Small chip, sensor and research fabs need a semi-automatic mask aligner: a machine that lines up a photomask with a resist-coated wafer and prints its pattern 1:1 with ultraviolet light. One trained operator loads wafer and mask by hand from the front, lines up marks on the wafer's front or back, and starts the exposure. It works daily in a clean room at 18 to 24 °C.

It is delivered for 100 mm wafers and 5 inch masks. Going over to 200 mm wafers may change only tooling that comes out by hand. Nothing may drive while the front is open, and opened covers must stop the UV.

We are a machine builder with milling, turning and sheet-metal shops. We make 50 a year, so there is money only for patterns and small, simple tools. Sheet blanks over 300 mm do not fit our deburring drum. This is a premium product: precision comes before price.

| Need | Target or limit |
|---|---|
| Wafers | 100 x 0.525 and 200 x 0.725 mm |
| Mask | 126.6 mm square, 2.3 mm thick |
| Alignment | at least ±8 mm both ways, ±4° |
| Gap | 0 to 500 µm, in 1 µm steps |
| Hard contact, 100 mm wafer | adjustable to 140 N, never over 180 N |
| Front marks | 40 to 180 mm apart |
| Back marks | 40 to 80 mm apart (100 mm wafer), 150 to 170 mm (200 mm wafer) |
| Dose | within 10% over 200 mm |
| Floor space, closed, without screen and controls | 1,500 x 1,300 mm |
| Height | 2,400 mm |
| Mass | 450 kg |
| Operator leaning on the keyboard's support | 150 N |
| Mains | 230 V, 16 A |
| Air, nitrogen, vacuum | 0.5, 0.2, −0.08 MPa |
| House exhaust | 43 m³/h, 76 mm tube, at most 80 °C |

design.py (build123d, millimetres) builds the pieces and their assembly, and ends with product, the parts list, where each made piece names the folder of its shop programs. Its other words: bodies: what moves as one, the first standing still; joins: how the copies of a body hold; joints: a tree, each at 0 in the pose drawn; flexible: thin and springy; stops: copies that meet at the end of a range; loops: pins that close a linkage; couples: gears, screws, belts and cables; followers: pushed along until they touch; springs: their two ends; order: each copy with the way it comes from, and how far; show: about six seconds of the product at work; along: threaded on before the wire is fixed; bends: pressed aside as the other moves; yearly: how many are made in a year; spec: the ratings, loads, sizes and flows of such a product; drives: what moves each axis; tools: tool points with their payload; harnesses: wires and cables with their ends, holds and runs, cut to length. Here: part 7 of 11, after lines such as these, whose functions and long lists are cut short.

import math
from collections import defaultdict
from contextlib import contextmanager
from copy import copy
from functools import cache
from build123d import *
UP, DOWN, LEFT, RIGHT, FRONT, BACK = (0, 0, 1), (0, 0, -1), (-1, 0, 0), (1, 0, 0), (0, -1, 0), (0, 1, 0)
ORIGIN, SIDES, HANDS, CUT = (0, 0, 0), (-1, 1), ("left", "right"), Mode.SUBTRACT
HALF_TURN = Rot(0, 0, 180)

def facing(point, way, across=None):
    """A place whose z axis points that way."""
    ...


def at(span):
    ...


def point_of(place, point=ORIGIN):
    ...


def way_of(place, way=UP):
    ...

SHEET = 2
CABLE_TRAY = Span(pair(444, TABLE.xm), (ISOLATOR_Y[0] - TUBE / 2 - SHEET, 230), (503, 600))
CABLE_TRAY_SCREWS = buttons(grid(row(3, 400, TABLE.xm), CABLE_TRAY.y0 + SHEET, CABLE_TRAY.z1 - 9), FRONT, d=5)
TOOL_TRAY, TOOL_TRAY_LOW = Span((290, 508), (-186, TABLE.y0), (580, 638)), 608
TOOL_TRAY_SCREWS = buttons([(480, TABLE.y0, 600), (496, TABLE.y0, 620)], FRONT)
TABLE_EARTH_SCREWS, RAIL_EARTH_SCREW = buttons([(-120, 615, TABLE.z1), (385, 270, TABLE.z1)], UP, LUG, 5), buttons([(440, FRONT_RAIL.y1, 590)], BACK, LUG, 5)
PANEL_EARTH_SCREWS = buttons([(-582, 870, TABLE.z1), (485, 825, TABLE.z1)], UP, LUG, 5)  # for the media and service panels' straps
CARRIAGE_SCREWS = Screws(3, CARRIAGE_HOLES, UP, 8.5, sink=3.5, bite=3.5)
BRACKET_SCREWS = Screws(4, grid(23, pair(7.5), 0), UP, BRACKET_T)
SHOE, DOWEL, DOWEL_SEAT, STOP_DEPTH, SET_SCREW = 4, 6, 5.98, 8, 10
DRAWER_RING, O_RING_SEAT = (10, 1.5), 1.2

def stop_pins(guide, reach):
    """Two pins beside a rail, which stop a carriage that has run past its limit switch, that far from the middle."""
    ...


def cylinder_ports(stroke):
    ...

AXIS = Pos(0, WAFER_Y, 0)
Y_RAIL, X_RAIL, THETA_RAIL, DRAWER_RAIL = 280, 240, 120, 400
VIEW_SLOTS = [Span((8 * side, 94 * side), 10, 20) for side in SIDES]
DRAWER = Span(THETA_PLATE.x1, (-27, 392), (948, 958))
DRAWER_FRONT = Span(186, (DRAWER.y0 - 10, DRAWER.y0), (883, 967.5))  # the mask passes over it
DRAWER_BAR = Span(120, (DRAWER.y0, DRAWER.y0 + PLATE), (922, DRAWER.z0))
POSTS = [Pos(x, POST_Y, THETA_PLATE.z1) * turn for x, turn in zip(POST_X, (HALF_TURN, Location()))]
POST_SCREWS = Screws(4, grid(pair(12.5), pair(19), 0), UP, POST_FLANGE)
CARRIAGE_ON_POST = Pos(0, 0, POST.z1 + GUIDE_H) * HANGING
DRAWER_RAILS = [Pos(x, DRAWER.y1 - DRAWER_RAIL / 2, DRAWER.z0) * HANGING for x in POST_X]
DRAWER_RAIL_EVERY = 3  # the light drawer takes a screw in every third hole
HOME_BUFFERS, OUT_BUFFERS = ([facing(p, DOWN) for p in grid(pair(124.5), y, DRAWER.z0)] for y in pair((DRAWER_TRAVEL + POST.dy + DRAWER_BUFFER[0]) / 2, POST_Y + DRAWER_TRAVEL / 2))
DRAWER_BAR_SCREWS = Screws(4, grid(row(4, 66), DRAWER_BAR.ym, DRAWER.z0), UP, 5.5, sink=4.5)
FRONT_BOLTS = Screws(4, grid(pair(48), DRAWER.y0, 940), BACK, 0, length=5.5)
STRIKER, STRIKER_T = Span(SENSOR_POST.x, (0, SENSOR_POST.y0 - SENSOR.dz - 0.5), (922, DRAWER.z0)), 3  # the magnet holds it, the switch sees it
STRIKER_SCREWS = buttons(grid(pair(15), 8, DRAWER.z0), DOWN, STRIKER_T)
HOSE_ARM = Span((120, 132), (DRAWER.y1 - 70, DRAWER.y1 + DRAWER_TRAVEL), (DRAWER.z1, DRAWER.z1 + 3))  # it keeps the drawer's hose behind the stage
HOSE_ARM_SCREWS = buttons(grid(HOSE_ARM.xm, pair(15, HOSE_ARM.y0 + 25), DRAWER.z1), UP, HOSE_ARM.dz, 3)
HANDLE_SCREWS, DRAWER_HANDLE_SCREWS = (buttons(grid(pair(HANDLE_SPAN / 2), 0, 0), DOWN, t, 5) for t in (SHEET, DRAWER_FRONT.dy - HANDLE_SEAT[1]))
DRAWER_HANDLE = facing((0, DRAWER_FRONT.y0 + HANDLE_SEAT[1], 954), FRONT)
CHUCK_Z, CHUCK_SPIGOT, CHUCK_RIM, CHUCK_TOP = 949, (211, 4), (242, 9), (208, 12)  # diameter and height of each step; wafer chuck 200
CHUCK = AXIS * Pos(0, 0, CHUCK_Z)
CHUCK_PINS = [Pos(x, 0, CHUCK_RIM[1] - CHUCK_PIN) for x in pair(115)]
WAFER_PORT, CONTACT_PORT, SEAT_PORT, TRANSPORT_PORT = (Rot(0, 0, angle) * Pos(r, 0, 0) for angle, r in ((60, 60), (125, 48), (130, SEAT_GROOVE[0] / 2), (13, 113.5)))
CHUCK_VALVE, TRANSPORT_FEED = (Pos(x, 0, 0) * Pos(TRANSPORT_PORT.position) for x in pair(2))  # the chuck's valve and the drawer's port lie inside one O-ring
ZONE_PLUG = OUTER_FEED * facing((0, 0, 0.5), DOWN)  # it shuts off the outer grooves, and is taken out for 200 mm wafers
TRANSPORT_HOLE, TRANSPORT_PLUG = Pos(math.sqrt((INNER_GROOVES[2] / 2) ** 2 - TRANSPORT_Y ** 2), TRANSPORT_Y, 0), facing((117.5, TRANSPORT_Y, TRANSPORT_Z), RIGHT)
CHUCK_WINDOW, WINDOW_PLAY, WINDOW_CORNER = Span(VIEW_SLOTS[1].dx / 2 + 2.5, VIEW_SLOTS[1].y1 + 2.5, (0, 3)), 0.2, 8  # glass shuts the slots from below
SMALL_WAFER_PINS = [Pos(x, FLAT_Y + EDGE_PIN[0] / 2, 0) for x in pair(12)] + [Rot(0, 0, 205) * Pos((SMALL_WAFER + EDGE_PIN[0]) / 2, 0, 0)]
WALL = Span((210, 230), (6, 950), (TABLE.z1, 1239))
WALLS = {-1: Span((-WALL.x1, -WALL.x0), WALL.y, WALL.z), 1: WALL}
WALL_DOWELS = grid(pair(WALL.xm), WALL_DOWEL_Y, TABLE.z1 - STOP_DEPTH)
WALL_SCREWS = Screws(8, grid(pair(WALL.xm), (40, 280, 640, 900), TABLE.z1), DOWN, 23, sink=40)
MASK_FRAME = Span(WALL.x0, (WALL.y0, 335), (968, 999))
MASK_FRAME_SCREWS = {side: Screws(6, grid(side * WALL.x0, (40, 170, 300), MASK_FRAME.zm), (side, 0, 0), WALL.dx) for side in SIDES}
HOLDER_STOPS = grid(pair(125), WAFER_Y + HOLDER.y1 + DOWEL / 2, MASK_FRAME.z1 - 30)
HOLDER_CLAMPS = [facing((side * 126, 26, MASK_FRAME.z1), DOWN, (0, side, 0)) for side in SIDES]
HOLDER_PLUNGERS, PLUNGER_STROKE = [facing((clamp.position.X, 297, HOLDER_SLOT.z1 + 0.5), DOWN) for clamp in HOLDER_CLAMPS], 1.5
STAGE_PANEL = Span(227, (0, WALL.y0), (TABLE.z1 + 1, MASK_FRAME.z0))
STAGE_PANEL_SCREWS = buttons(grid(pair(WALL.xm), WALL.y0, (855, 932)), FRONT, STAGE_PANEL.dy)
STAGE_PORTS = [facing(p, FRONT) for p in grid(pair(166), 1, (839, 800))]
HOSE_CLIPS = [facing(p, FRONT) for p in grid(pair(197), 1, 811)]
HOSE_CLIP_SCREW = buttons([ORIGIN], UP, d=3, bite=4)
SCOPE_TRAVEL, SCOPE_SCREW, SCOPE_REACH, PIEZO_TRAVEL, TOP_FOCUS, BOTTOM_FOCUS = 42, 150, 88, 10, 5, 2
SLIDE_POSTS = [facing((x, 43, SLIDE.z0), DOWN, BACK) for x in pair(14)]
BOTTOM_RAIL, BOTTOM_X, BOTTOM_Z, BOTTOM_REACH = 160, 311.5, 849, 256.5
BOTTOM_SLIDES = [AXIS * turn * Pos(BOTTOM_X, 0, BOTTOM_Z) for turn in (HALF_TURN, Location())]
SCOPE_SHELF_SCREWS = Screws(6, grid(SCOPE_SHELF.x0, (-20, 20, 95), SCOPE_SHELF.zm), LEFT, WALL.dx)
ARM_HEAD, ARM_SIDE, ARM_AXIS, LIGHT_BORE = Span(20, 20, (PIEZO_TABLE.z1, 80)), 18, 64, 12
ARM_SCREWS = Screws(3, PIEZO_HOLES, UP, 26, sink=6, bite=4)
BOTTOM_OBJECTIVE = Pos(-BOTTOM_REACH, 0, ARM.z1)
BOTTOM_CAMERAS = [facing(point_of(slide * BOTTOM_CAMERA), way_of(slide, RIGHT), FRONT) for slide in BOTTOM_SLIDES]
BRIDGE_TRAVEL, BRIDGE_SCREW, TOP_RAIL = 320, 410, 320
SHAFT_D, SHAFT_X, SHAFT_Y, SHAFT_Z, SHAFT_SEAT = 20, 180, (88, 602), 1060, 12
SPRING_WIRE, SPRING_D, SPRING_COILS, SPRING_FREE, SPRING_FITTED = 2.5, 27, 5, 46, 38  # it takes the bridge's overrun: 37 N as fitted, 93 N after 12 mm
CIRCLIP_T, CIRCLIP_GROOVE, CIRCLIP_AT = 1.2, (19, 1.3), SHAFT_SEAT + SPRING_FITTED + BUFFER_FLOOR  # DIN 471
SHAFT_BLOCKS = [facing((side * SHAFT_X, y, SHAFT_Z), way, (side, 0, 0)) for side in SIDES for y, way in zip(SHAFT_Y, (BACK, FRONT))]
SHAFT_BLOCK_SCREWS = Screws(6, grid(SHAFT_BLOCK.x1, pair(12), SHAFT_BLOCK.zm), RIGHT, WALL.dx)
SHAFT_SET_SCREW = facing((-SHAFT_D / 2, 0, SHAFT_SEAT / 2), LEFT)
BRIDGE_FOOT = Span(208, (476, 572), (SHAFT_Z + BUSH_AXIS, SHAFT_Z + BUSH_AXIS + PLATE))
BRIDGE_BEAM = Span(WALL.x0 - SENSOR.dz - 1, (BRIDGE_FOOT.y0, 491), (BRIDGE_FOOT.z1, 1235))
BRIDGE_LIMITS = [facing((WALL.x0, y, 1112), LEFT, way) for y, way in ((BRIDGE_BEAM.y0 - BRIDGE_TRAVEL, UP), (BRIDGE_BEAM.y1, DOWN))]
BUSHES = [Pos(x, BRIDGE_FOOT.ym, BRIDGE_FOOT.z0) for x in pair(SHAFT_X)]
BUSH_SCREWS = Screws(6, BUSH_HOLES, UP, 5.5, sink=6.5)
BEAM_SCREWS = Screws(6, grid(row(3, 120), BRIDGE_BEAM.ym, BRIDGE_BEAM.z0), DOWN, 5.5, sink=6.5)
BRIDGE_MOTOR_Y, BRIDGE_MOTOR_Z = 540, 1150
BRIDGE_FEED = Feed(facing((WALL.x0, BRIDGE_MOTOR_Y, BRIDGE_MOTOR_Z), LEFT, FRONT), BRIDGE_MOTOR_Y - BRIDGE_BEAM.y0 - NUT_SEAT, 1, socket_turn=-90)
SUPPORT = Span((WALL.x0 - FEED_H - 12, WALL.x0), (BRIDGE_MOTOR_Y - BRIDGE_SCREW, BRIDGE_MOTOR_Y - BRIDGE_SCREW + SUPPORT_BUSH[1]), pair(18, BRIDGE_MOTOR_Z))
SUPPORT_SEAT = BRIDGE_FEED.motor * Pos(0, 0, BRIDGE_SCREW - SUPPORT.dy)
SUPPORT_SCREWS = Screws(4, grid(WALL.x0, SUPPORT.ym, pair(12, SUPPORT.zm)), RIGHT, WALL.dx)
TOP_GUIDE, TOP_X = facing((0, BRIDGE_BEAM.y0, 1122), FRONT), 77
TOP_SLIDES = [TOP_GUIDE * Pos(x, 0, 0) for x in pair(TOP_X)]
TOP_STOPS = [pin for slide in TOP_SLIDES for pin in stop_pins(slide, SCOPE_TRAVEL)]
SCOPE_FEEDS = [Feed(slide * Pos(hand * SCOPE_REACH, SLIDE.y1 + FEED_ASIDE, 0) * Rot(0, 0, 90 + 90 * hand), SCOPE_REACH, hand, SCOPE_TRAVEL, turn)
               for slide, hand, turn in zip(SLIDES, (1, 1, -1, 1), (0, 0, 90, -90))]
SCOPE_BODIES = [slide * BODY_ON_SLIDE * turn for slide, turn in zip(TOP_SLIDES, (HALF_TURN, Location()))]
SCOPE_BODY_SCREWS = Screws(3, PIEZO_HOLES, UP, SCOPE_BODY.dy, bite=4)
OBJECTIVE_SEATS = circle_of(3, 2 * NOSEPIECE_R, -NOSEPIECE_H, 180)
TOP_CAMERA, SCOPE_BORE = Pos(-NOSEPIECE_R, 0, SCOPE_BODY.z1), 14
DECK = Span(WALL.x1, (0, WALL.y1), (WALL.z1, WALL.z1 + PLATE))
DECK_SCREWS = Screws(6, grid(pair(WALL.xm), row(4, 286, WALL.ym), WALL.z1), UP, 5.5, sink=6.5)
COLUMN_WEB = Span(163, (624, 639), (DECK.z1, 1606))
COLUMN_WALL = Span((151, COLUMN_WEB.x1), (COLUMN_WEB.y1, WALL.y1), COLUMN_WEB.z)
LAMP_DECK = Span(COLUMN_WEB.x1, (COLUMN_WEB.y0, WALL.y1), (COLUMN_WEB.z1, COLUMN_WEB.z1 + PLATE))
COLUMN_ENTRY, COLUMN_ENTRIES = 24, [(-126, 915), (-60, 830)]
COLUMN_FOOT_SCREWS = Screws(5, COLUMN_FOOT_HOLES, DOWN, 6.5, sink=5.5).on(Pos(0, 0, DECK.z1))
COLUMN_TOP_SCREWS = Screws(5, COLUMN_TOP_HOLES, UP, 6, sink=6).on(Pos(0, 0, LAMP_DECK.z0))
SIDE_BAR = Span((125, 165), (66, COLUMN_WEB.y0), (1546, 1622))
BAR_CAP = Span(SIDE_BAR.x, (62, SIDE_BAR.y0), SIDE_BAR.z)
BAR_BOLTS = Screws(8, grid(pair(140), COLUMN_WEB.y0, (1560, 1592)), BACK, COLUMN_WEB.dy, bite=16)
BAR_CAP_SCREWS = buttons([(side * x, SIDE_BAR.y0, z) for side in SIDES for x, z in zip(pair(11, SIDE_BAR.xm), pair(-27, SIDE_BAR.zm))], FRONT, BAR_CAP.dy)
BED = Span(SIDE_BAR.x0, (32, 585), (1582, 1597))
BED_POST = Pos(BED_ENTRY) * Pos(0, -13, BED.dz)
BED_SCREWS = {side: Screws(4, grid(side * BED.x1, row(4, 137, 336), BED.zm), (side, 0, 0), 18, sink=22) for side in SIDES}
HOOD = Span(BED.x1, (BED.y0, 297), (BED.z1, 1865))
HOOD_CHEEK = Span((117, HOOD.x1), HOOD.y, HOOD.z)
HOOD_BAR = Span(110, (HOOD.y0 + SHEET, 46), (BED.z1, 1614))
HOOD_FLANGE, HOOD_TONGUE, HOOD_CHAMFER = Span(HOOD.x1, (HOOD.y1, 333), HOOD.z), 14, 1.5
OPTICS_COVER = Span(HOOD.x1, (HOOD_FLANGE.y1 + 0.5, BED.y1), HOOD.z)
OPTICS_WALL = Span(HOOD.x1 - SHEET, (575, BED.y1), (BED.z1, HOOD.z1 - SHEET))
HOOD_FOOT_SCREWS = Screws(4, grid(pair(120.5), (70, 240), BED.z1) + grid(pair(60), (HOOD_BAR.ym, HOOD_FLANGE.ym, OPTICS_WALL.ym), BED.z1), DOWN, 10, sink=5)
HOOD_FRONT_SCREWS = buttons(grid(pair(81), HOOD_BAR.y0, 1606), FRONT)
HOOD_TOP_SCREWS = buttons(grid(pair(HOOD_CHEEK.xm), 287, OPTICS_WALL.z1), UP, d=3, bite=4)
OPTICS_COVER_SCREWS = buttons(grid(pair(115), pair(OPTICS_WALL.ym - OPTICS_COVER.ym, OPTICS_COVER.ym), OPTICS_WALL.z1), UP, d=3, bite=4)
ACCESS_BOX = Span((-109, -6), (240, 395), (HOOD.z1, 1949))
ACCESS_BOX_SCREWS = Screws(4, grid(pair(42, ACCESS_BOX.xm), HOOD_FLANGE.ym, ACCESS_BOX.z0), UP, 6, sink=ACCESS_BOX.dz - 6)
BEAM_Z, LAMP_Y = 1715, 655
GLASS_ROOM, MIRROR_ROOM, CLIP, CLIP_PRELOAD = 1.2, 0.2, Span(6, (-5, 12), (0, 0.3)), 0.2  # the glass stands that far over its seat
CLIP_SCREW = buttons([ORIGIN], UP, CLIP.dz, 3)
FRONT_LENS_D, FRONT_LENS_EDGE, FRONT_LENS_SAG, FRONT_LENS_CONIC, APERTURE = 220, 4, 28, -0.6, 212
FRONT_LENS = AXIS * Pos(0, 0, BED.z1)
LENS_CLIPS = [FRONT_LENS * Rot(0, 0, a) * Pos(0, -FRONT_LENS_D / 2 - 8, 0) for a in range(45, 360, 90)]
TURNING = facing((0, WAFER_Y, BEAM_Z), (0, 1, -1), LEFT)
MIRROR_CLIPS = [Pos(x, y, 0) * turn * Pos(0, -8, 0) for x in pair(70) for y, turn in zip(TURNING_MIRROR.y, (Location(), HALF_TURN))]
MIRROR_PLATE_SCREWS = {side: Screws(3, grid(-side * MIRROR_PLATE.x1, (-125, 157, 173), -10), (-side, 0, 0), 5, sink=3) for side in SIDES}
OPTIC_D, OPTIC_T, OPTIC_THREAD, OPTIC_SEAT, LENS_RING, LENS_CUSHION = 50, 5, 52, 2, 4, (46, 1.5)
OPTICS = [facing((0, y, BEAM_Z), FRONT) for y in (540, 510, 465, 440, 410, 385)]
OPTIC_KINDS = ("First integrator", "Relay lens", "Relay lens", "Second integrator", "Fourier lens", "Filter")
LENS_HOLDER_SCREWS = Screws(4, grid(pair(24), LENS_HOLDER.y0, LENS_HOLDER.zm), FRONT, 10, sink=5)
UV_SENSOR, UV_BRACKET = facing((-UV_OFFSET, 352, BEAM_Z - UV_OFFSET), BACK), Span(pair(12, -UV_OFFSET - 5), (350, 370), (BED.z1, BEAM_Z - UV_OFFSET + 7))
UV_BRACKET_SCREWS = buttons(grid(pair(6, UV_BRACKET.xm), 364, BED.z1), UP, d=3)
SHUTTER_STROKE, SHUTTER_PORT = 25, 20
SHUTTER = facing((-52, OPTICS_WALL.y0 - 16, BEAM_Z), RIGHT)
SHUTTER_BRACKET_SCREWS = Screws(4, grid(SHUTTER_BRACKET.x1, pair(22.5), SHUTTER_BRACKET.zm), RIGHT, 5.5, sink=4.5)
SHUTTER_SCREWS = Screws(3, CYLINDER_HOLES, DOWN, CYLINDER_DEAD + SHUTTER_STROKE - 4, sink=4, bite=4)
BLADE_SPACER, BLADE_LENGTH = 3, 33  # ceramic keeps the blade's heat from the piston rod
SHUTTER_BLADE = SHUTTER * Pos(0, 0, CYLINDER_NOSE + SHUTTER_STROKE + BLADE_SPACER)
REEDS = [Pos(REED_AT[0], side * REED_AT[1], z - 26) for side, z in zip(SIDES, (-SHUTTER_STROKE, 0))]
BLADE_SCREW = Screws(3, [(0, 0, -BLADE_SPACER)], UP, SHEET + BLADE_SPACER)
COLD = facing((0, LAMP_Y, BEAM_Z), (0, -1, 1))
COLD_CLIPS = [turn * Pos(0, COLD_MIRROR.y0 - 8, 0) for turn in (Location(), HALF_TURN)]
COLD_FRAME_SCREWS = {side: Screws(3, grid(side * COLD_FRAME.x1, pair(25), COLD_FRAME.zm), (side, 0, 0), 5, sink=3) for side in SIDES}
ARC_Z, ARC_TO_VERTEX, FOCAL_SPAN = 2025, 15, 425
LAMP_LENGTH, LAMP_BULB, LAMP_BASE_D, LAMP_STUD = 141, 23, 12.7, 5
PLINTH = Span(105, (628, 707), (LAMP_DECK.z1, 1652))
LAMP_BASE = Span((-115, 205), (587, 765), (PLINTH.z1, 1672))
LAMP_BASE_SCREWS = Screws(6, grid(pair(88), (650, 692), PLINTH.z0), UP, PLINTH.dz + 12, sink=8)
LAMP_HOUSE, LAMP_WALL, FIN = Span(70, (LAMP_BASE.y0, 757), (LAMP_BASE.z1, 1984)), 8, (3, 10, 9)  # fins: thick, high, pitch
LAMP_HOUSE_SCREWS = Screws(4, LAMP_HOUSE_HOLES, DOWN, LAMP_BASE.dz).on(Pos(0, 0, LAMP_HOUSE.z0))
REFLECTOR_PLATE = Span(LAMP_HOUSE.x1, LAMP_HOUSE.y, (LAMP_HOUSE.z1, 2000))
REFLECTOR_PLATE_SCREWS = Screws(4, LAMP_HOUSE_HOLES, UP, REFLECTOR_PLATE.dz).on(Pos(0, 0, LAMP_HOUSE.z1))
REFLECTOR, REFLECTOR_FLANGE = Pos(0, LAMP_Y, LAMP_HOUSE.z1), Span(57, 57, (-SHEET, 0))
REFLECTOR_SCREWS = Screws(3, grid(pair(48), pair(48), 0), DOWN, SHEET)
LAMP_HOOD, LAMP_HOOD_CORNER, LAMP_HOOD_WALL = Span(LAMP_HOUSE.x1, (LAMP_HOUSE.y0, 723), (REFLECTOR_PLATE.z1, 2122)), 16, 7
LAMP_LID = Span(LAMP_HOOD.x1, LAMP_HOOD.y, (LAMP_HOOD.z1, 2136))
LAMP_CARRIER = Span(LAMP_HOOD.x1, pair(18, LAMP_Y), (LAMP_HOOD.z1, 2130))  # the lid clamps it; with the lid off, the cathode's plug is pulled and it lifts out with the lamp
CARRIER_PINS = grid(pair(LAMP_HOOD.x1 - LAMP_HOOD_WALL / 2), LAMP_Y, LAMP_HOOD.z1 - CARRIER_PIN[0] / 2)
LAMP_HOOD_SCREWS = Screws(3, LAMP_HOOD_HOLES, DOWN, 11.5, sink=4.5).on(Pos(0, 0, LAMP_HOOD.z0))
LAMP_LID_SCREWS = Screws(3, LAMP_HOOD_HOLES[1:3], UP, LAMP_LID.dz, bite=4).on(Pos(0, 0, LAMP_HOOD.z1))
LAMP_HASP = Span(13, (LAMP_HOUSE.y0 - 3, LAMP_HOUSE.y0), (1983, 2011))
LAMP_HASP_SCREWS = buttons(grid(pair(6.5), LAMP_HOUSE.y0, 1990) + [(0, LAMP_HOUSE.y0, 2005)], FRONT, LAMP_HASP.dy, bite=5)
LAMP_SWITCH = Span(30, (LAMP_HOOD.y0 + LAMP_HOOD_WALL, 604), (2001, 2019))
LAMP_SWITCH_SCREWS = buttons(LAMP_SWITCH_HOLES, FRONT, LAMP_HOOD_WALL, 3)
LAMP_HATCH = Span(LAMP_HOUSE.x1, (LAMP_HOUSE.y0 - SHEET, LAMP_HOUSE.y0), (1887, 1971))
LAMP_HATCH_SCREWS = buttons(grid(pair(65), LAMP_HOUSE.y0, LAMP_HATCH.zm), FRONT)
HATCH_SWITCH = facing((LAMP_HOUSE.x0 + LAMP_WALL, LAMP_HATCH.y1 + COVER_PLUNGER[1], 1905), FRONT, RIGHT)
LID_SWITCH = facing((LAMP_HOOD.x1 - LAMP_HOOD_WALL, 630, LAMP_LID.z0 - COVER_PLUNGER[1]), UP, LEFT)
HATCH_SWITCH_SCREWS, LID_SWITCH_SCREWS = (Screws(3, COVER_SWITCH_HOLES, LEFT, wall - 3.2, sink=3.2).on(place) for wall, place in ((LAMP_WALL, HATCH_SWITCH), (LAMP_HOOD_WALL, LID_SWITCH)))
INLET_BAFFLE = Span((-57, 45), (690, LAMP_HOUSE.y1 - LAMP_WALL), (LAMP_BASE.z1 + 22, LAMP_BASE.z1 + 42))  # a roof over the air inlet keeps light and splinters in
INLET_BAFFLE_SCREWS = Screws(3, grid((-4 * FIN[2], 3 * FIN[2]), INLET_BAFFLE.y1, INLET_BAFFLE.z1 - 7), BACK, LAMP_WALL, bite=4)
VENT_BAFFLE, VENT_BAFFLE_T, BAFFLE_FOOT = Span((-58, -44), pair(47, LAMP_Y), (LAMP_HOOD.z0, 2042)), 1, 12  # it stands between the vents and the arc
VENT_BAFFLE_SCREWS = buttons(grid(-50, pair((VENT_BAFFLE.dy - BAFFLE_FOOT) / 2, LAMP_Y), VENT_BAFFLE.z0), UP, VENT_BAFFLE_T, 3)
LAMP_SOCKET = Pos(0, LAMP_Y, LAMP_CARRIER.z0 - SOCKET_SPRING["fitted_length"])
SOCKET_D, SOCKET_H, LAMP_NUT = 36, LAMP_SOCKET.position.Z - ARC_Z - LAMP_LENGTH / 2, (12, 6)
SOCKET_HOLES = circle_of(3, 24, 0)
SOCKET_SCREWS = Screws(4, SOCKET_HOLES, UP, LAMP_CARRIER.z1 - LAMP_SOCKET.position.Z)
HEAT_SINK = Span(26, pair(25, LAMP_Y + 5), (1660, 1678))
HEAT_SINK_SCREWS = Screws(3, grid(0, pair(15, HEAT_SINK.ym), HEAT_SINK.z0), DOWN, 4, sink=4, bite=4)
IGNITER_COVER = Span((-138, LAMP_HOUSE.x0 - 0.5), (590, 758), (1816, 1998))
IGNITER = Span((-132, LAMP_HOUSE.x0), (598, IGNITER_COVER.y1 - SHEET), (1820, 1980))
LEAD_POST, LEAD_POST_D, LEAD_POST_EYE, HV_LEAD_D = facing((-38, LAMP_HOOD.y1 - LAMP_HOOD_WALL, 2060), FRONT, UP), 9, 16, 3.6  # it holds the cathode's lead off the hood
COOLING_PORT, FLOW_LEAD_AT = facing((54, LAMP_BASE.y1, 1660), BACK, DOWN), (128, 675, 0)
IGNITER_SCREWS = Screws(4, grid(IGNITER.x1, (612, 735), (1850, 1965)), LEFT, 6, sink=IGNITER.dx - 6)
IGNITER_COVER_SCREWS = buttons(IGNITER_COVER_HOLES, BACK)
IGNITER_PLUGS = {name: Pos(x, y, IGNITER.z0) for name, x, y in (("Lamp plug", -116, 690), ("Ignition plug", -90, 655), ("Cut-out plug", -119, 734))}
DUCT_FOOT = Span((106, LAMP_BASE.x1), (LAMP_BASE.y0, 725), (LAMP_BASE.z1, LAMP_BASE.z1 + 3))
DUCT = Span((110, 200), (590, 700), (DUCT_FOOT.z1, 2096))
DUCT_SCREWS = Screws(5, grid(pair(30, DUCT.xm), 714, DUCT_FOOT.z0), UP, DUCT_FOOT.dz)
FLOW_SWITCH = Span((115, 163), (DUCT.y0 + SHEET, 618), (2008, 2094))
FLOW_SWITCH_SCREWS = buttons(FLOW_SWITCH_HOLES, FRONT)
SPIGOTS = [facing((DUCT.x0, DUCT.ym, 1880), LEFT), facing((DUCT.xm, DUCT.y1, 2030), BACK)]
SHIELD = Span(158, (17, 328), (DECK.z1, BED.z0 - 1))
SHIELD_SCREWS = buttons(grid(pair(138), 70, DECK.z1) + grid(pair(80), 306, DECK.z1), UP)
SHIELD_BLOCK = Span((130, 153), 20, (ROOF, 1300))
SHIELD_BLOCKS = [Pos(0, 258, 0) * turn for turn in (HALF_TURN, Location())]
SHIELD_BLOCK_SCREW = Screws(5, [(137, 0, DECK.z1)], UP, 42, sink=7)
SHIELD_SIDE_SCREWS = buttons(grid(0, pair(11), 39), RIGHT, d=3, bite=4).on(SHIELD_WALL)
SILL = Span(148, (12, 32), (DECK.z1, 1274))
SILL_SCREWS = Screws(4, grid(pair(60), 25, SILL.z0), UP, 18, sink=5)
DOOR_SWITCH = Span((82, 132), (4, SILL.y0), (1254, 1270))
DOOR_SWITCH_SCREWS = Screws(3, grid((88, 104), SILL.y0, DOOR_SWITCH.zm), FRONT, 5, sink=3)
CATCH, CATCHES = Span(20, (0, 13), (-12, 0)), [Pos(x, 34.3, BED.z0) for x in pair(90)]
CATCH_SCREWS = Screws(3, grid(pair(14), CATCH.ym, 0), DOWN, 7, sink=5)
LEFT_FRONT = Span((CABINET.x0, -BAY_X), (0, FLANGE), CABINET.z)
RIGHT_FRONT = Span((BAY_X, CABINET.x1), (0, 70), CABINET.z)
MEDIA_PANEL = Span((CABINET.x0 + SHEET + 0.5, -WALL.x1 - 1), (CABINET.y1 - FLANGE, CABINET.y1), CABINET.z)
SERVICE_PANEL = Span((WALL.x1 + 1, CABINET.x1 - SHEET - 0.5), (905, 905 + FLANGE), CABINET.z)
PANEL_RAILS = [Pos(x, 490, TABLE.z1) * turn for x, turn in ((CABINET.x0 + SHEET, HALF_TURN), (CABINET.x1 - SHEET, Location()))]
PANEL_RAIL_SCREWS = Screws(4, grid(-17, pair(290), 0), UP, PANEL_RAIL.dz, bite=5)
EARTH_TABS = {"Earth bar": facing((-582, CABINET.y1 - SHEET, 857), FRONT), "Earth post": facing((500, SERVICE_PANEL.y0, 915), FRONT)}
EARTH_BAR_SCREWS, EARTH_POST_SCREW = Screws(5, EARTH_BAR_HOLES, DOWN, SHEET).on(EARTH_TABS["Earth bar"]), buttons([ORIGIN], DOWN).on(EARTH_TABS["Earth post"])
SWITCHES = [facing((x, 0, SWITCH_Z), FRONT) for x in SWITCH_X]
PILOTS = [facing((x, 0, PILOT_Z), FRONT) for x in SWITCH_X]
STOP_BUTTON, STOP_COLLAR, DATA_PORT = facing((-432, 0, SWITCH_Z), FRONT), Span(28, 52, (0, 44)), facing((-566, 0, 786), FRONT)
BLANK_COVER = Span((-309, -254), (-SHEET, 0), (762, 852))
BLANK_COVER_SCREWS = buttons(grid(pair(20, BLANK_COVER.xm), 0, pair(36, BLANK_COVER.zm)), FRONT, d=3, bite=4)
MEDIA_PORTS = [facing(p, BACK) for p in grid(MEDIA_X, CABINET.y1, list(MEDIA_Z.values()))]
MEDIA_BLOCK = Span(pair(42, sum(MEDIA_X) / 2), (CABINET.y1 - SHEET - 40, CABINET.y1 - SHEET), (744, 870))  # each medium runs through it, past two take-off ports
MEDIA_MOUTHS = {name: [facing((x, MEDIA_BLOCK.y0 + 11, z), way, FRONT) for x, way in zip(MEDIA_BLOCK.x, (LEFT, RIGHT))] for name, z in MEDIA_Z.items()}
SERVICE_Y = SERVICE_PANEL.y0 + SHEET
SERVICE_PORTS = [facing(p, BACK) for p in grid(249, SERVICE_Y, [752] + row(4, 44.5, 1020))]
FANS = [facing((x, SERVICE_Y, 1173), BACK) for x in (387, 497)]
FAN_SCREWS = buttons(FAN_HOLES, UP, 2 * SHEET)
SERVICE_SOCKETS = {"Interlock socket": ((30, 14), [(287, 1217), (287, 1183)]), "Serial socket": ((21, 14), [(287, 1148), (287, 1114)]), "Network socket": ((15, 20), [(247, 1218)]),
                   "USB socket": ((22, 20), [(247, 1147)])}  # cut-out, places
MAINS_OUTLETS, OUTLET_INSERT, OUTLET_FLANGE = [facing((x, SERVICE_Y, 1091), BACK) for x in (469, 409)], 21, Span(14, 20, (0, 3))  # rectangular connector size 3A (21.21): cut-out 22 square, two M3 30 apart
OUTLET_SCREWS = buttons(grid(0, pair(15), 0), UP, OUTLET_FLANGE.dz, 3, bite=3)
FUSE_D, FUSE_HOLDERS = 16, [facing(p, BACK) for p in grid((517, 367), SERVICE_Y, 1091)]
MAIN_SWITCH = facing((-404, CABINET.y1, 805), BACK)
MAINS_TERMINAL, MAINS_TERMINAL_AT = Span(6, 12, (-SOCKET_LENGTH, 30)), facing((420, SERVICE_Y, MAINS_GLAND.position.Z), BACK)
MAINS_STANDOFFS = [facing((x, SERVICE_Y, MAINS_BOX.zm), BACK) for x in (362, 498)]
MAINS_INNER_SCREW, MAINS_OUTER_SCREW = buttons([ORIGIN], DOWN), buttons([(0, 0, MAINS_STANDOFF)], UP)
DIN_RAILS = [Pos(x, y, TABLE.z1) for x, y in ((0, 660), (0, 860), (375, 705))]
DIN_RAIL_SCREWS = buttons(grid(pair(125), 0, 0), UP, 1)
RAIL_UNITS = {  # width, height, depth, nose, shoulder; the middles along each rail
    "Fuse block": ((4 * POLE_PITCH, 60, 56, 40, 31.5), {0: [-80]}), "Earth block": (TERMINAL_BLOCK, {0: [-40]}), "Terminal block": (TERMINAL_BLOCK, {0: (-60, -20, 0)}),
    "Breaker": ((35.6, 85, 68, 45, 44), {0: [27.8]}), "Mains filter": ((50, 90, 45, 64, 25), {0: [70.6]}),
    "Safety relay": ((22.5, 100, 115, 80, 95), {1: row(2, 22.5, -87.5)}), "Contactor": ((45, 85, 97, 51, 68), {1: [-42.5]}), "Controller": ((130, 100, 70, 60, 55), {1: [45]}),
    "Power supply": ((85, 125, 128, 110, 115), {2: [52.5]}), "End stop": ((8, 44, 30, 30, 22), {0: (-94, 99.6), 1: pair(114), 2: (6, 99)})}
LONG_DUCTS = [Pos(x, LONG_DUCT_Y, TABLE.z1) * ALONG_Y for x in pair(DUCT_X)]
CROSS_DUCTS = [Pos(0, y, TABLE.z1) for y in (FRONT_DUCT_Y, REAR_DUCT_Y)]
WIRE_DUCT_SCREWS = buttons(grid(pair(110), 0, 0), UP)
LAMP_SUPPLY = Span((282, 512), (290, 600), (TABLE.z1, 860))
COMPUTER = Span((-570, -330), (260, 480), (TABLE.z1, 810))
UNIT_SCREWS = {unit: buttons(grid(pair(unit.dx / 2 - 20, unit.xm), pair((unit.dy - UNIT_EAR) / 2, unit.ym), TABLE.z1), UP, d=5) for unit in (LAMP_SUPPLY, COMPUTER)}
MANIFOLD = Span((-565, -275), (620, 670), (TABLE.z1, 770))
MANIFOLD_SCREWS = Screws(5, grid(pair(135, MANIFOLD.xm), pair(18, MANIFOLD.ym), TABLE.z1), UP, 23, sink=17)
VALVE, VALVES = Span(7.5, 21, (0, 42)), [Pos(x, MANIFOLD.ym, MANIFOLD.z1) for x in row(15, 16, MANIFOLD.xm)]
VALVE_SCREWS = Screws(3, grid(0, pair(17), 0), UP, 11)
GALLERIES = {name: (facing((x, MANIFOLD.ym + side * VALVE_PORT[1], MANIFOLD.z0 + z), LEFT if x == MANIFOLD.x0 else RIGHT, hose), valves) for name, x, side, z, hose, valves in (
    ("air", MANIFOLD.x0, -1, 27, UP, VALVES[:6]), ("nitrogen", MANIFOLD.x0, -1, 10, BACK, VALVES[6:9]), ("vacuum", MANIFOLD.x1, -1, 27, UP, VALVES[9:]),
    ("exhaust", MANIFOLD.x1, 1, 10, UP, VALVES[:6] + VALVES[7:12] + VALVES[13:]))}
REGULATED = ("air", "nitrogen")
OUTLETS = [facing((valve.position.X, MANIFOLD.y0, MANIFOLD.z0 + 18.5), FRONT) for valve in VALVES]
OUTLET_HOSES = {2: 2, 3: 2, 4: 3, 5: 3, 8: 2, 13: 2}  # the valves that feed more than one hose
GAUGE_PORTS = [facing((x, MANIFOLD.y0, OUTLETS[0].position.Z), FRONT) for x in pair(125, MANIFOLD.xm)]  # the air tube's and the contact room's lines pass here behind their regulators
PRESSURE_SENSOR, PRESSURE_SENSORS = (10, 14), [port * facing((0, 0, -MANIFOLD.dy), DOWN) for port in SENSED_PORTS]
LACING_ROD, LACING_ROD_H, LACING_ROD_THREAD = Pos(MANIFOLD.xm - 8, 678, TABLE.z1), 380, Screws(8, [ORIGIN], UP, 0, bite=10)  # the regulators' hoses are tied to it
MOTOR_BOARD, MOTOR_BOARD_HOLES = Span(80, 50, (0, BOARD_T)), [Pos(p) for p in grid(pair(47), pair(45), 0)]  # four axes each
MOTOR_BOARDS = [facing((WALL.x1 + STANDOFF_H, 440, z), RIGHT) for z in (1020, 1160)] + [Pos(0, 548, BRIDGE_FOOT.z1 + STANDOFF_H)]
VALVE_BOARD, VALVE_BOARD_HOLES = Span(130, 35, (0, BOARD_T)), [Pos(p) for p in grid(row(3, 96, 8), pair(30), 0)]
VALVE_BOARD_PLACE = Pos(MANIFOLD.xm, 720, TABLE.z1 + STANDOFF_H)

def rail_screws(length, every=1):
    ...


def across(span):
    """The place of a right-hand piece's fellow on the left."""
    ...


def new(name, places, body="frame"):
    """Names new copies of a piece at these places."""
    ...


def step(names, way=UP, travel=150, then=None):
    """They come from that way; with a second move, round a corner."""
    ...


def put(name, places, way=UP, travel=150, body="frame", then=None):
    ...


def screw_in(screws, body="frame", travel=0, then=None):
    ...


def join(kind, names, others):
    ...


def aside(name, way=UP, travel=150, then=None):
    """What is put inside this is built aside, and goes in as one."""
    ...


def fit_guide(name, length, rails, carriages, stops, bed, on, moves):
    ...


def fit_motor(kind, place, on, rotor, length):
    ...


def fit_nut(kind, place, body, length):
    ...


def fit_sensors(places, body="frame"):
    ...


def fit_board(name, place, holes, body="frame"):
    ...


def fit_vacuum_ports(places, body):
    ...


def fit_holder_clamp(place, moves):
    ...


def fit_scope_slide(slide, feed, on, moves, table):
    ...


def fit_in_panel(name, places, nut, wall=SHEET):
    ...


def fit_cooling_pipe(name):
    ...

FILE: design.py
def build_drawer():
    for k, post in enumerate(POSTS, 1):
        with aside(f"drawer post {k}"):
            put("Drawer post", post, body="theta")
            put("Carriage", post * CARRIAGE_ON_POST, body="theta")
            screw_in(CARRIAGE_SCREWS.on(post * CARRIAGE_ON_POST), "theta")
    screw_in(POST_SCREWS.on(*POSTS), "theta")
    join("press", put("Dowel 6x20", WALL_DOWELS), ["Table-1"])
    step(new("Left wall", at(WALLS[-1])) + new("Right wall", at(WALL)), UP, 300)
    screw_in(WALL_SCREWS, travel=300, then=(0, -1000, 0))
    for board in MOTOR_BOARDS[:2]:
        fit_board("Motor board", board, MOTOR_BOARD_HOLES)
    put("Cable tray", at(CABLE_TRAY), FRONT, 450)
    put("Tool tray", at(TOOL_TRAY), FRONT)
    with aside("stage panel", FRONT):
        put("Stage panel", at(STAGE_PANEL))
        for spot in PANEL_MOUNTS:
            stuck_mount(*spot)
    put("Stage port", STAGE_PORTS, FRONT)
    put("Hose clip", HOSE_CLIPS, FRONT)
    for screws in (CABLE_TRAY_SCREWS, TOOL_TRAY_SCREWS, STAGE_PANEL_SCREWS, HOSE_CLIP_SCREW.on(*HOSE_CLIPS)):
        screw_in(screws)
    with aside("drawer", FRONT, HOSE_ARM.y1 + 50):
        plate = put("Drawer plate", at(DRAWER), body="drawer")
        put("Drawer rail", DRAWER_RAILS, DOWN, body="drawer")
        screw_in(rail_screws(DRAWER_RAIL, DRAWER_RAIL_EVERY).on(*DRAWER_RAILS), "drawer")
        put("Drawer bar", at(DRAWER_BAR), DOWN, body="drawer")
        screw_in(DRAWER_BAR_SCREWS, "drawer")
        put("Striker", at(STRIKER), DOWN, body="drawer")
        screw_in(STRIKER_SCREWS, "drawer")
        put("Hose arm", at(HOSE_ARM), body="drawer")
        screw_in(HOSE_ARM_SCREWS, "drawer")
        fit_vacuum_ports([AXIS * Pos(0, 0, DRAWER.z0) * TRANSPORT_FEED], "drawer")
        join("glue", put("O-ring", CHUCK * TRANSPORT_PORT * Pos(0, 0, CHUCK_SPIGOT[1] - O_RING_SEAT + DRAWER_RING[1] / 2), UP, 30, "drawer"), plate)
        put("Drawer buffer", HOME_BUFFERS, DOWN, 20, "drawer")
        with aside("drawer front", FRONT):
            put("Drawer front", at(DRAWER_FRONT), body="drawer front")
            put("Handle", DRAWER_HANDLE, FRONT, body="drawer front")
            screw_in(DRAWER_HANDLE_SCREWS.on(DRAWER_HANDLE), "drawer front")
        put("Front spring", [seat * Pos(0, 0, DRAWER_BAR.dy) for seat in FRONT_BOLTS.seats], DOWN, 30, "drawer")
        put("Front bolt", FRONT_BOLTS.seats, BACK, 90, "drawer front")
    put("Drawer buffer", OUT_BUFFERS, DOWN, 20, "drawer")
    with aside("chuck"):
        chuck = put("Chuck", CHUCK, body="chuck")
        join("press", put("Chuck pin", [CHUCK * pin for pin in CHUCK_PINS], body="chuck"), chuck)
        join("press", put("Edge pin", [CHUCK * pin * Pos(0, 0, CHUCK_TOP[1]) for pin in SMALL_WAFER_PINS], body="chuck"), chuck)
        join("glue", put("Chuck window", [CHUCK * Pos(slot.xm, 0, WINDOW_PLAY) for slot in VIEW_SLOTS], DOWN, body="chuck"), chuck)
        join("glue", put("Contact seal", CHUCK * Pos(0, 0, CHUCK_RIM[1]), body="chuck"), chuck)
        put("Chuck plug", CHUCK * ZONE_PLUG, DOWN, 20, "chuck")
        put("Chuck plug", CHUCK * TRANSPORT_PLUG, way_of(TRANSPORT_PLUG), 20, "chuck")
        put("Chuck valve", CHUCK * CHUCK_VALVE * Pos(0, 0, CHUCK_RIM[1]), UP, 20, "chuck")
    join("rests", put("Wafer", CHUCK * Pos(0, 0, CHUCK_TOP[1]), body="chuck"), chuck)


def build_electrics():
    for k, place in enumerate(DIN_RAILS):
        rail = put("DIN rail", place)
        screw_in(DIN_RAIL_SCREWS.on(place))
        for x, name in sorted((x, name) for name, (_, rails) in RAIL_UNITS.items() for x in rails.get(k, [])):
            join("snap", put(name, place * Pos(x, 0, 0)), rail)
    put("Long duct", LONG_DUCTS)
    put("Cross duct", CROSS_DUCTS)
    screw_in(WIRE_DUCT_SCREWS.on(*LONG_DUCTS, *CROSS_DUCTS))
    for spot in SCREEN_MOUNTS:
        stuck_mount(*spot)
    for name, unit in (("Lamp supply", LAMP_SUPPLY), ("Computer", COMPUTER)):
        put(name, at(unit))
        screw_in(UNIT_SCREWS[unit])
    with aside("manifold"):
        put("Manifold", at(MANIFOLD))
        for hoses, name in enumerate(("Small fitting", "Twin fitting", "Triple fitting"), 1):
            put(name, [place for k, place in enumerate(OUTLETS, 1) if OUTLET_HOSES.get(k, 1) == hoses], FRONT, 30)
        put("Twin fitting", GAUGE_PORTS, FRONT, 30)
        put("Pressure sensor", PRESSURE_SENSORS, BACK, 30)
        for name, (mouth, _) in GALLERIES.items():
            put("Reducing elbow" if name in REGULATED else "Large elbow", mouth, way_of(mouth), 30)
    screw_in(MANIFOLD_SCREWS)
    put("Valve", VALVES)
    screw_in(VALVE_SCREWS.on(*VALVES))
    fit_board("Valve board", VALVE_BOARD_PLACE, VALVE_BOARD_HOLES)
    put("Lacing rod", LACING_ROD)
    screw_in(TABLE_EARTH_SCREWS)
    screw_in(PANEL_EARTH_SCREWS)
    screw_in(RAIL_EARTH_SCREW)
    put("Panel rail", PANEL_RAILS)
    screw_in(PANEL_RAIL_SCREWS.on(*PANEL_RAILS))


def build_mask_frame():
    for hand, slide, feed, camera in zip(HANDS, BOTTOM_SLIDES, SCOPE_FEEDS, BOTTOM_CAMERAS):
        arm = f"{hand} bottom y"
        with aside(f"{hand} bottom microscope", way_of(slide, RIGHT), 220, then=(0, 0, 450)):
            shelf = put("Scope shelf", slide)
            fit_guide("Bottom rail", BOTTOM_RAIL, [slide], [slide], stop_pins(slide, SCOPE_TRAVEL), shelf, "frame", [f"{hand} bottom x"])
            fit_scope_slide(slide, feed, "frame", f"{hand} bottom x", arm)
            with aside(f"{hand} bottom arm"):
                tube = put("Bottom arm", slide, body=arm)
                join("glue", put("Rod mirror", slide * Pos(-BOTTOM_REACH, 0, ARM_AXIS), way_of(slide, LEFT), 30, arm), tube)
            screw_in(ARM_SCREWS.on(slide), arm)
            put("Camera", camera, way_of(slide, RIGHT), body=arm)
            step(new("Focuser", slide * BOTTOM_OBJECTIVE, arm) + new("Bottom objective", slide * BOTTOM_OBJECTIVE, f"{hand} bottom focus"))
        screw_in(SCOPE_SHELF_SCREWS.on(slide))
    with aside("mask frame", UP, 300):
        frame = put("Mask frame", at(MASK_FRAME))
        join("press", put("Dowel 6x30", HOLDER_STOPS), frame)
        put("Holder plunger", HOLDER_PLUNGERS)
        for k, clamp in enumerate(HOLDER_CLAMPS, 1):
            fit_holder_clamp(clamp, f"holder clamp {k}")
    for screws in MASK_FRAME_SCREWS.values():
        screw_in(screws)

def build_bridge():
    fit_sensors(BRIDGE_LIMITS)
    with aside("top microscopes", BACK, 900):
        put("Bridge foot", at(BRIDGE_FOOT), body="bridge")
        put("Ball bush", BUSHES, DOWN, body="bridge")
        screw_in(BUSH_SCREWS.on(*BUSHES), "bridge")
        put("Bridge beam", at(BRIDGE_BEAM), body="bridge")
        screw_in(BEAM_SCREWS, "bridge")
        fit_guide("Bridge rail", TOP_RAIL, [TOP_GUIDE], TOP_SLIDES, TOP_STOPS, ["Bridge beam-1"], "bridge", [f"{hand} top x" for hand in HANDS])
        for hand, slide, feed, scope in zip(HANDS, TOP_SLIDES, SCOPE_FEEDS[2:], SCOPE_BODIES):
            focus, turret = f"{hand} top focus", f"{hand} nosepiece"
            fit_scope_slide(slide, feed, "bridge", f"{hand} top x", focus)
            put("Tie post", slide * SLIDE_POSTS[hand == "right"], BACK, 70, f"{hand} top x")
            with aside(f"{hand} top microscope", FRONT):
                put("Scope body", scope, body=focus)
                put("Camera", scope * TOP_CAMERA, body=focus)
                step(new("Nosepiece hub", scope, focus) + new("Nosepiece", scope, turret), DOWN)
                put("Objective", [scope * Pos(seat) for seat in OBJECTIVE_SEATS], DOWN, body=turret)
            screw_in(SCOPE_BODY_SCREWS.on(slide), focus)
        fit_board("Motor board", MOTOR_BOARDS[2], MOTOR_BOARD_HOLES, "bridge")
        shafts = put("Bridge shaft", SHAFT_BLOCKS[::2], FRONT, 550)
        join("snap", put("Circlip", [seat * Pos(0, 0, CIRCLIP_AT) for seat in SHAFT_BLOCKS[::2]], FRONT), shafts)
        put("Buffer cup", [seat * Pos(0, 0, SHAFT_SEAT + SPRING_FITTED) for seat in SHAFT_BLOCKS[::2]], FRONT)
        put("Buffer spring", [seat * Pos(0, 0, SHAFT_SEAT) for seat in SHAFT_BLOCKS[::2]], FRONT)
        put("Shaft block", SHAFT_BLOCKS[::2], FRONT)
        put("Shaft block", SHAFT_BLOCKS[1::2], BACK)
        for seat in SHAFT_BLOCKS:
            put("Set screw", seat * SHAFT_SET_SCREW * Pos(0, 0, SET_SCREW), way_of(seat, LEFT), 12)
    screw_in(SHAFT_BLOCK_SCREWS.on(*SHAFT_BLOCKS))
    with aside("bridge feed", BACK, BRIDGE_SCREW + 20):
        put("Motor bracket", BRIDGE_FEED.bracket)
        fit_motor("Bridge", BRIDGE_FEED.motor, "frame", "bridge screw", BRIDGE_SCREW)
    screw_in(BRACKET_SCREWS.on(BRIDGE_FEED.bracket), travel=70, then=(0, 0, 200))
    fit_nut("Bridge", BRIDGE_FEED.nut, "bridge", BRIDGE_MOTOR_Y)
    with aside("screw support", FRONT):
        support = put("Screw support", at(SUPPORT))
        join("press", put("Support bush", SUPPORT_SEAT, FRONT), support)
    screw_in(SUPPORT_SCREWS)


def build_column():
    with aside("deck and column"):
        put("Deck", at(DECK))
        put("Column web", at(COLUMN_WEB))
        put("Column wall", [across(COLUMN_WALL), at(COLUMN_WALL)], UP, 400)
        screw_in(COLUMN_FOOT_SCREWS)
    screw_in(DECK_SCREWS)
    with aside("shield", UP, 400):
        back = put("Shield back", at(SHIELD))
        join("weld", put("Left shield", across(SHIELD), LEFT) + put("Right shield", at(SHIELD), RIGHT), back)
        put("Shield block", [place * at(SHIELD_BLOCK) for place in SHIELD_BLOCKS], FRONT, 300)
        screw_in(SHIELD_SIDE_SCREWS.on(*SHIELD_BLOCKS))
    screw_in(SHIELD_BLOCK_SCREW.on(*SHIELD_BLOCKS))
    screw_in(SHIELD_SCREWS)
    put("Sill", at(SILL), FRONT)
    screw_in(SILL_SCREWS)
    put("Door switch", at(DOOR_SWITCH), FRONT)
    screw_in(DOOR_SWITCH_SCREWS)
    step(new("Left bar", across(SIDE_BAR)) + new("Right bar", at(SIDE_BAR)))
    screw_in(BAR_BOLTS)
    put("Bar cap", [across(BAR_CAP) * HALF_TURN, at(BAR_CAP)], FRONT)
    screw_in(BAR_CAP_SCREWS)
    put("Lamp deck", at(LAMP_DECK))
    screw_in(COLUMN_TOP_SCREWS)
    join("snap", put("Column grommet", [(x, y, LAMP_DECK.z1) for x, y in COLUMN_ENTRIES]), ["Lamp deck-1"])


def build_optics():
    with aside("optics"):
        put("Optics bed", at(BED))
        put("Front lens", FRONT_LENS * Pos(0, 0, CLIP_PRELOAD - FRONT_LENS_EDGE))
        put("Clip", LENS_CLIPS)
        screw_in(CLIP_SCREW.on(*LENS_CLIPS))
        step(new("Hood bar", at(HOOD_BAR)) + new("Hood flange", at(HOOD_FLANGE)), UP, 300)
        with aside("light sensor", BACK, 40, then=(0, 0, 300)):
            put("Sensor bracket", at(UV_BRACKET))
            fit_in_panel("UV sensor", [UV_SENSOR], "Pilot nut")
        screw_in(UV_BRACKET_SCREWS)
        put("Tie post", BED_POST)
        stuck_mount(*BED_MOUNT)
        for k, (place, optic) in enumerate(zip(OPTICS, OPTIC_KINDS), 1):
            with aside(f"lens {k}", UP, 200):
                put("Lens holder", place)
                put(optic, place * Pos(0, 0, OPTIC_SEAT), FRONT)
                put("Lens cushion", place * Pos(0, 0, OPTIC_SEAT + OPTIC_T + O_RING_SEAT / 2), FRONT)
                put("Lens ring", place * Pos(0, 0, OPTIC_SEAT + OPTIC_T + O_RING_SEAT), FRONT)
        screw_in(LENS_HOLDER_SCREWS.on(*OPTICS))
        with aside("shutter wall", UP, 200):
            put("Shutter bracket", SHUTTER)
            step(new("Shutter cylinder", SHUTTER) + new("Shutter rod", SHUTTER * Pos(0, 0, SHUTTER_STROKE), "shutter"), LEFT)
            screw_in(SHUTTER_SCREWS.on(SHUTTER))
            put("Small elbow", facing(point_of(SHUTTER * cylinder_ports(SHUTTER_STROKE)[0]), UP, FRONT), UP, 20)
            join("clamp", put("Reed switch", [SHUTTER * reed for reed in REEDS], LEFT, 70), ["Shutter cylinder-1"])
            put("Blade spacer", SHUTTER_BLADE * Pos(0, 0, -BLADE_SPACER), RIGHT, body="shutter")
            put("Shutter blade", SHUTTER_BLADE, RIGHT, body="shutter")
            screw_in(BLADE_SCREW.on(SHUTTER_BLADE), "shutter")
            put("Optics wall", at(OPTICS_WALL), BACK)
            screw_in(SHUTTER_BRACKET_SCREWS.on(SHUTTER))
        with aside("mirror house", UP, 300):
            plate, seat = put("Mirror plate", TURNING), TURNING * Pos(0, 0, CLIP_PRELOAD)
            cushion = put("Mirror cushion", seat, way_of(TURNING))  # it sticks on both faces, and keeps the mirror's edge off the metal
            join("glue", plate + put("Turning mirror", seat, way_of(TURNING)), cushion)
            put("Clip", [TURNING * clip for clip in MIRROR_CLIPS], way_of(TURNING))
            screw_in(CLIP_SCREW.on(*MIRROR_CLIPS).on(TURNING))
            put("Left cheek", across(HOOD_CHEEK), LEFT)
            put("Right cheek", at(HOOD_CHEEK), RIGHT)
            for screws in MIRROR_PLATE_SCREWS.values():
                screw_in(screws.on(TURNING))
        screw_in(HOOD_FOOT_SCREWS)
        put("Catch", CATCHES, DOWN)
        screw_in(CATCH_SCREWS.on(*CATCHES))
    for screws in BED_SCREWS.values():
        screw_in(screws)


def close_optics():
    put("Hood cover", at(HOOD), UP, 300)
    with aside("optics cover", UP, 300):
        half = put("Optics cover", at(OPTICS_COVER))
        join("weld", put("Optics cover", at(OPTICS_COVER) * HALF_TURN, LEFT), half)
    for screws in (HOOD_FRONT_SCREWS, HOOD_TOP_SCREWS, OPTICS_COVER_SCREWS):
        screw_in(screws)
    put("Access box", at(ACCESS_BOX))
    screw_in(ACCESS_BOX_SCREWS)


def build_lamp_house():
    put("Plinth", at(PLINTH), UP, 400)
    with aside("lamp housing", UP, 400):
        put("Lamp base", at(LAMP_BASE))
        put("Heat sink", at(HEAT_SINK))
        screw_in(HEAT_SINK_SCREWS)
        put("Cooling valve", COOLING_PORT, BACK)
        housing = put("Lamp housing", at(LAMP_HOUSE))
        join("glue", put("Light collar", facing((0, LAMP_HOUSE.y0, BEAM_Z), FRONT), FRONT), housing)
        screw_in(LAMP_HOUSE_SCREWS)
        put("Inlet baffle", at(INLET_BAFFLE), UP, 350)
        screw_in(INLET_BAFFLE_SCREWS)
        with aside("cold mirror", UP, 350):
            put("Cold frame", COLD)
            put("Cold mirror", COLD * Pos(0, 0, CLIP_PRELOAD), way_of(COLD))
            put("Clip", [COLD * clip for clip in COLD_CLIPS], way_of(COLD))
            screw_in(CLIP_SCREW.on(*COLD_CLIPS).on(COLD))
        for screws in COLD_FRAME_SCREWS.values():
            screw_in(screws.on(COLD))
        put("Cover switch", HATCH_SWITCH, BACK, 20, then=(0, 0, 150))
        screw_in(HATCH_SWITCH_SCREWS)
        fit_cooling_pipe("Anode pipe")
    screw_in(LAMP_BASE_SCREWS)
    with aside("reflector"):
        put("Reflector plate", at(REFLECTOR_PLATE))
        put("Reflector", REFLECTOR, DOWN)
        screw_in(REFLECTOR_SCREWS.on(REFLECTOR))
        put("Vent baffle", at(VENT_BAFFLE))
        screw_in(VENT_BAFFLE_SCREWS)
        hood = put("Lamp hood", at(LAMP_HOOD))
        screw_in(LAMP_HOOD_SCREWS)
        join("press", put("Carrier pin", CARRIER_PINS), hood)
        put("Lead post", LEAD_POST, FRONT, 10, then=(0, 0, 150))
        put("Lamp switch", at(LAMP_SWITCH))
        screw_in(LAMP_SWITCH_SCREWS)
        put("Cover switch", LID_SWITCH)
        screw_in(LID_SWITCH_SCREWS)
        put("Lamp hasp", at(LAMP_HASP), FRONT)
        screw_in(LAMP_HASP_SCREWS)
    screw_in(REFLECTOR_PLATE_SCREWS)
    fit_cooling_pipe("Cathode pipe")
    igniter = put("Igniter", at(IGNITER), LEFT)
    screw_in(IGNITER_SCREWS)
    with aside("lamp", UP, 200):
        put("Lamp carrier", at(LAMP_CARRIER))
        put("Socket spring", [LAMP_SOCKET * Pos(hole) for hole in SOCKET_HOLES], DOWN)
        put("Lamp socket", LAMP_SOCKET, DOWN)
        screw_in(SOCKET_SCREWS.on(LAMP_SOCKET))
        put("Lamp", (0, LAMP_Y, ARC_Z), DOWN)
        put("Lamp nut", (0, LAMP_Y, ARC_Z - LAMP_LENGTH / 2 - LAMP_NUT[1]), DOWN)
    wire_lamp()
    put("Lamp lid", at(LAMP_LID))
    screw_in(LAMP_LID_SCREWS)
    put("Lamp hatch", at(LAMP_HATCH), FRONT)
    screw_in(LAMP_HATCH_SCREWS)
    put("Igniter cover", at(IGNITER_COVER), LEFT)
    screw_in(IGNITER_COVER_SCREWS)
    for name, place in reversed(IGNITER_PLUGS.items()):
        join("press", put(name, place, DOWN, 20, then=(-150, 0, 0)), igniter)
    with aside("exhaust duct", RIGHT):
        duct = put("Duct", at(DUCT))
        join("weld", put("Duct foot", at(DUCT_FOOT), DOWN) + put("Duct lid", (DUCT.xm, DUCT.ym, DUCT.z1)), duct)
        for spigot in SPIGOTS:
            join("weld", put("Spigot", spigot, way_of(spigot)), duct)
        put("Flow switch", at(FLOW_SWITCH), (0.6, 0.8, 0), 25, then=(0, 0, -DUCT.dz - 50))
        screw_in(FLOW_SWITCH_SCREWS)
    screw_in(DUCT_SCREWS)


def build_cabinet():
    with aside("left front", FRONT):
        put("Left front", at(LEFT_FRONT))
        fit_in_panel("Selector", SWITCHES, "Switch nut")
        fit_in_panel("Data port", [DATA_PORT], "Switch nut")
        fit_in_panel("Pilot lamp", PILOTS, "Pilot nut")
        put("Stop collar", STOP_BUTTON, FRONT)
        fit_in_panel("Stop button", [STOP_BUTTON * Pos(0, 0, SHEET)], "Switch nut", 2 * SHEET)
        put("Blank cover", at(BLANK_COVER), FRONT)
        screw_in(BLANK_COVER_SCREWS)
    put("Right front", at(RIGHT_FRONT), FRONT)
    with aside("media panel", BACK):
        put("Media panel", at(MEDIA_PANEL))
        put("Earth bar", EARTH_TABS["Earth bar"], FRONT)
        screw_in(EARTH_BAR_SCREWS)
        with aside("media block", FRONT):
            put("Media block", at(MEDIA_BLOCK))
            for name, (outlet, inlet) in MEDIA_MOUTHS.items():
                put("Reducing elbow" if name in REGULATED else "Large elbow", outlet, LEFT, 30)
                put("Large elbow", inlet, RIGHT, 30)
        put("Media fitting", MEDIA_PORTS, BACK)
        fit_in_panel("Main switch", [MAIN_SWITCH], "Switch nut")
    with aside("service panel", BACK):
        panel = put("Service panel", at(SERVICE_PANEL))
        put("Earth post", EARTH_TABS["Earth post"], FRONT)
        screw_in(EARTH_POST_SCREW)
        for name, (_, places) in SERVICE_SOCKETS.items():
            join("snap", put(name, [facing((x, SERVICE_Y, z), BACK) for x, z in places], BACK), panel)
        put("Mains outlet", MAINS_OUTLETS, BACK)
        screw_in(OUTLET_SCREWS.on(*MAINS_OUTLETS))
        join("snap", put("Fuse holder", FUSE_HOLDERS, BACK) + put("Mains terminal", MAINS_TERMINAL_AT, BACK), panel)
        fit_in_panel("Bulkhead fitting", SERVICE_PORTS, "Bulkhead nut")
        put("Fan", FANS, FRONT)
        put("Fan guard", FANS, BACK)
        screw_in(FAN_SCREWS.on(*FANS))
        put("Standoff", MAINS_STANDOFFS, BACK)
        screw_in(MAINS_INNER_SCREW.on(*MAINS_STANDOFFS))
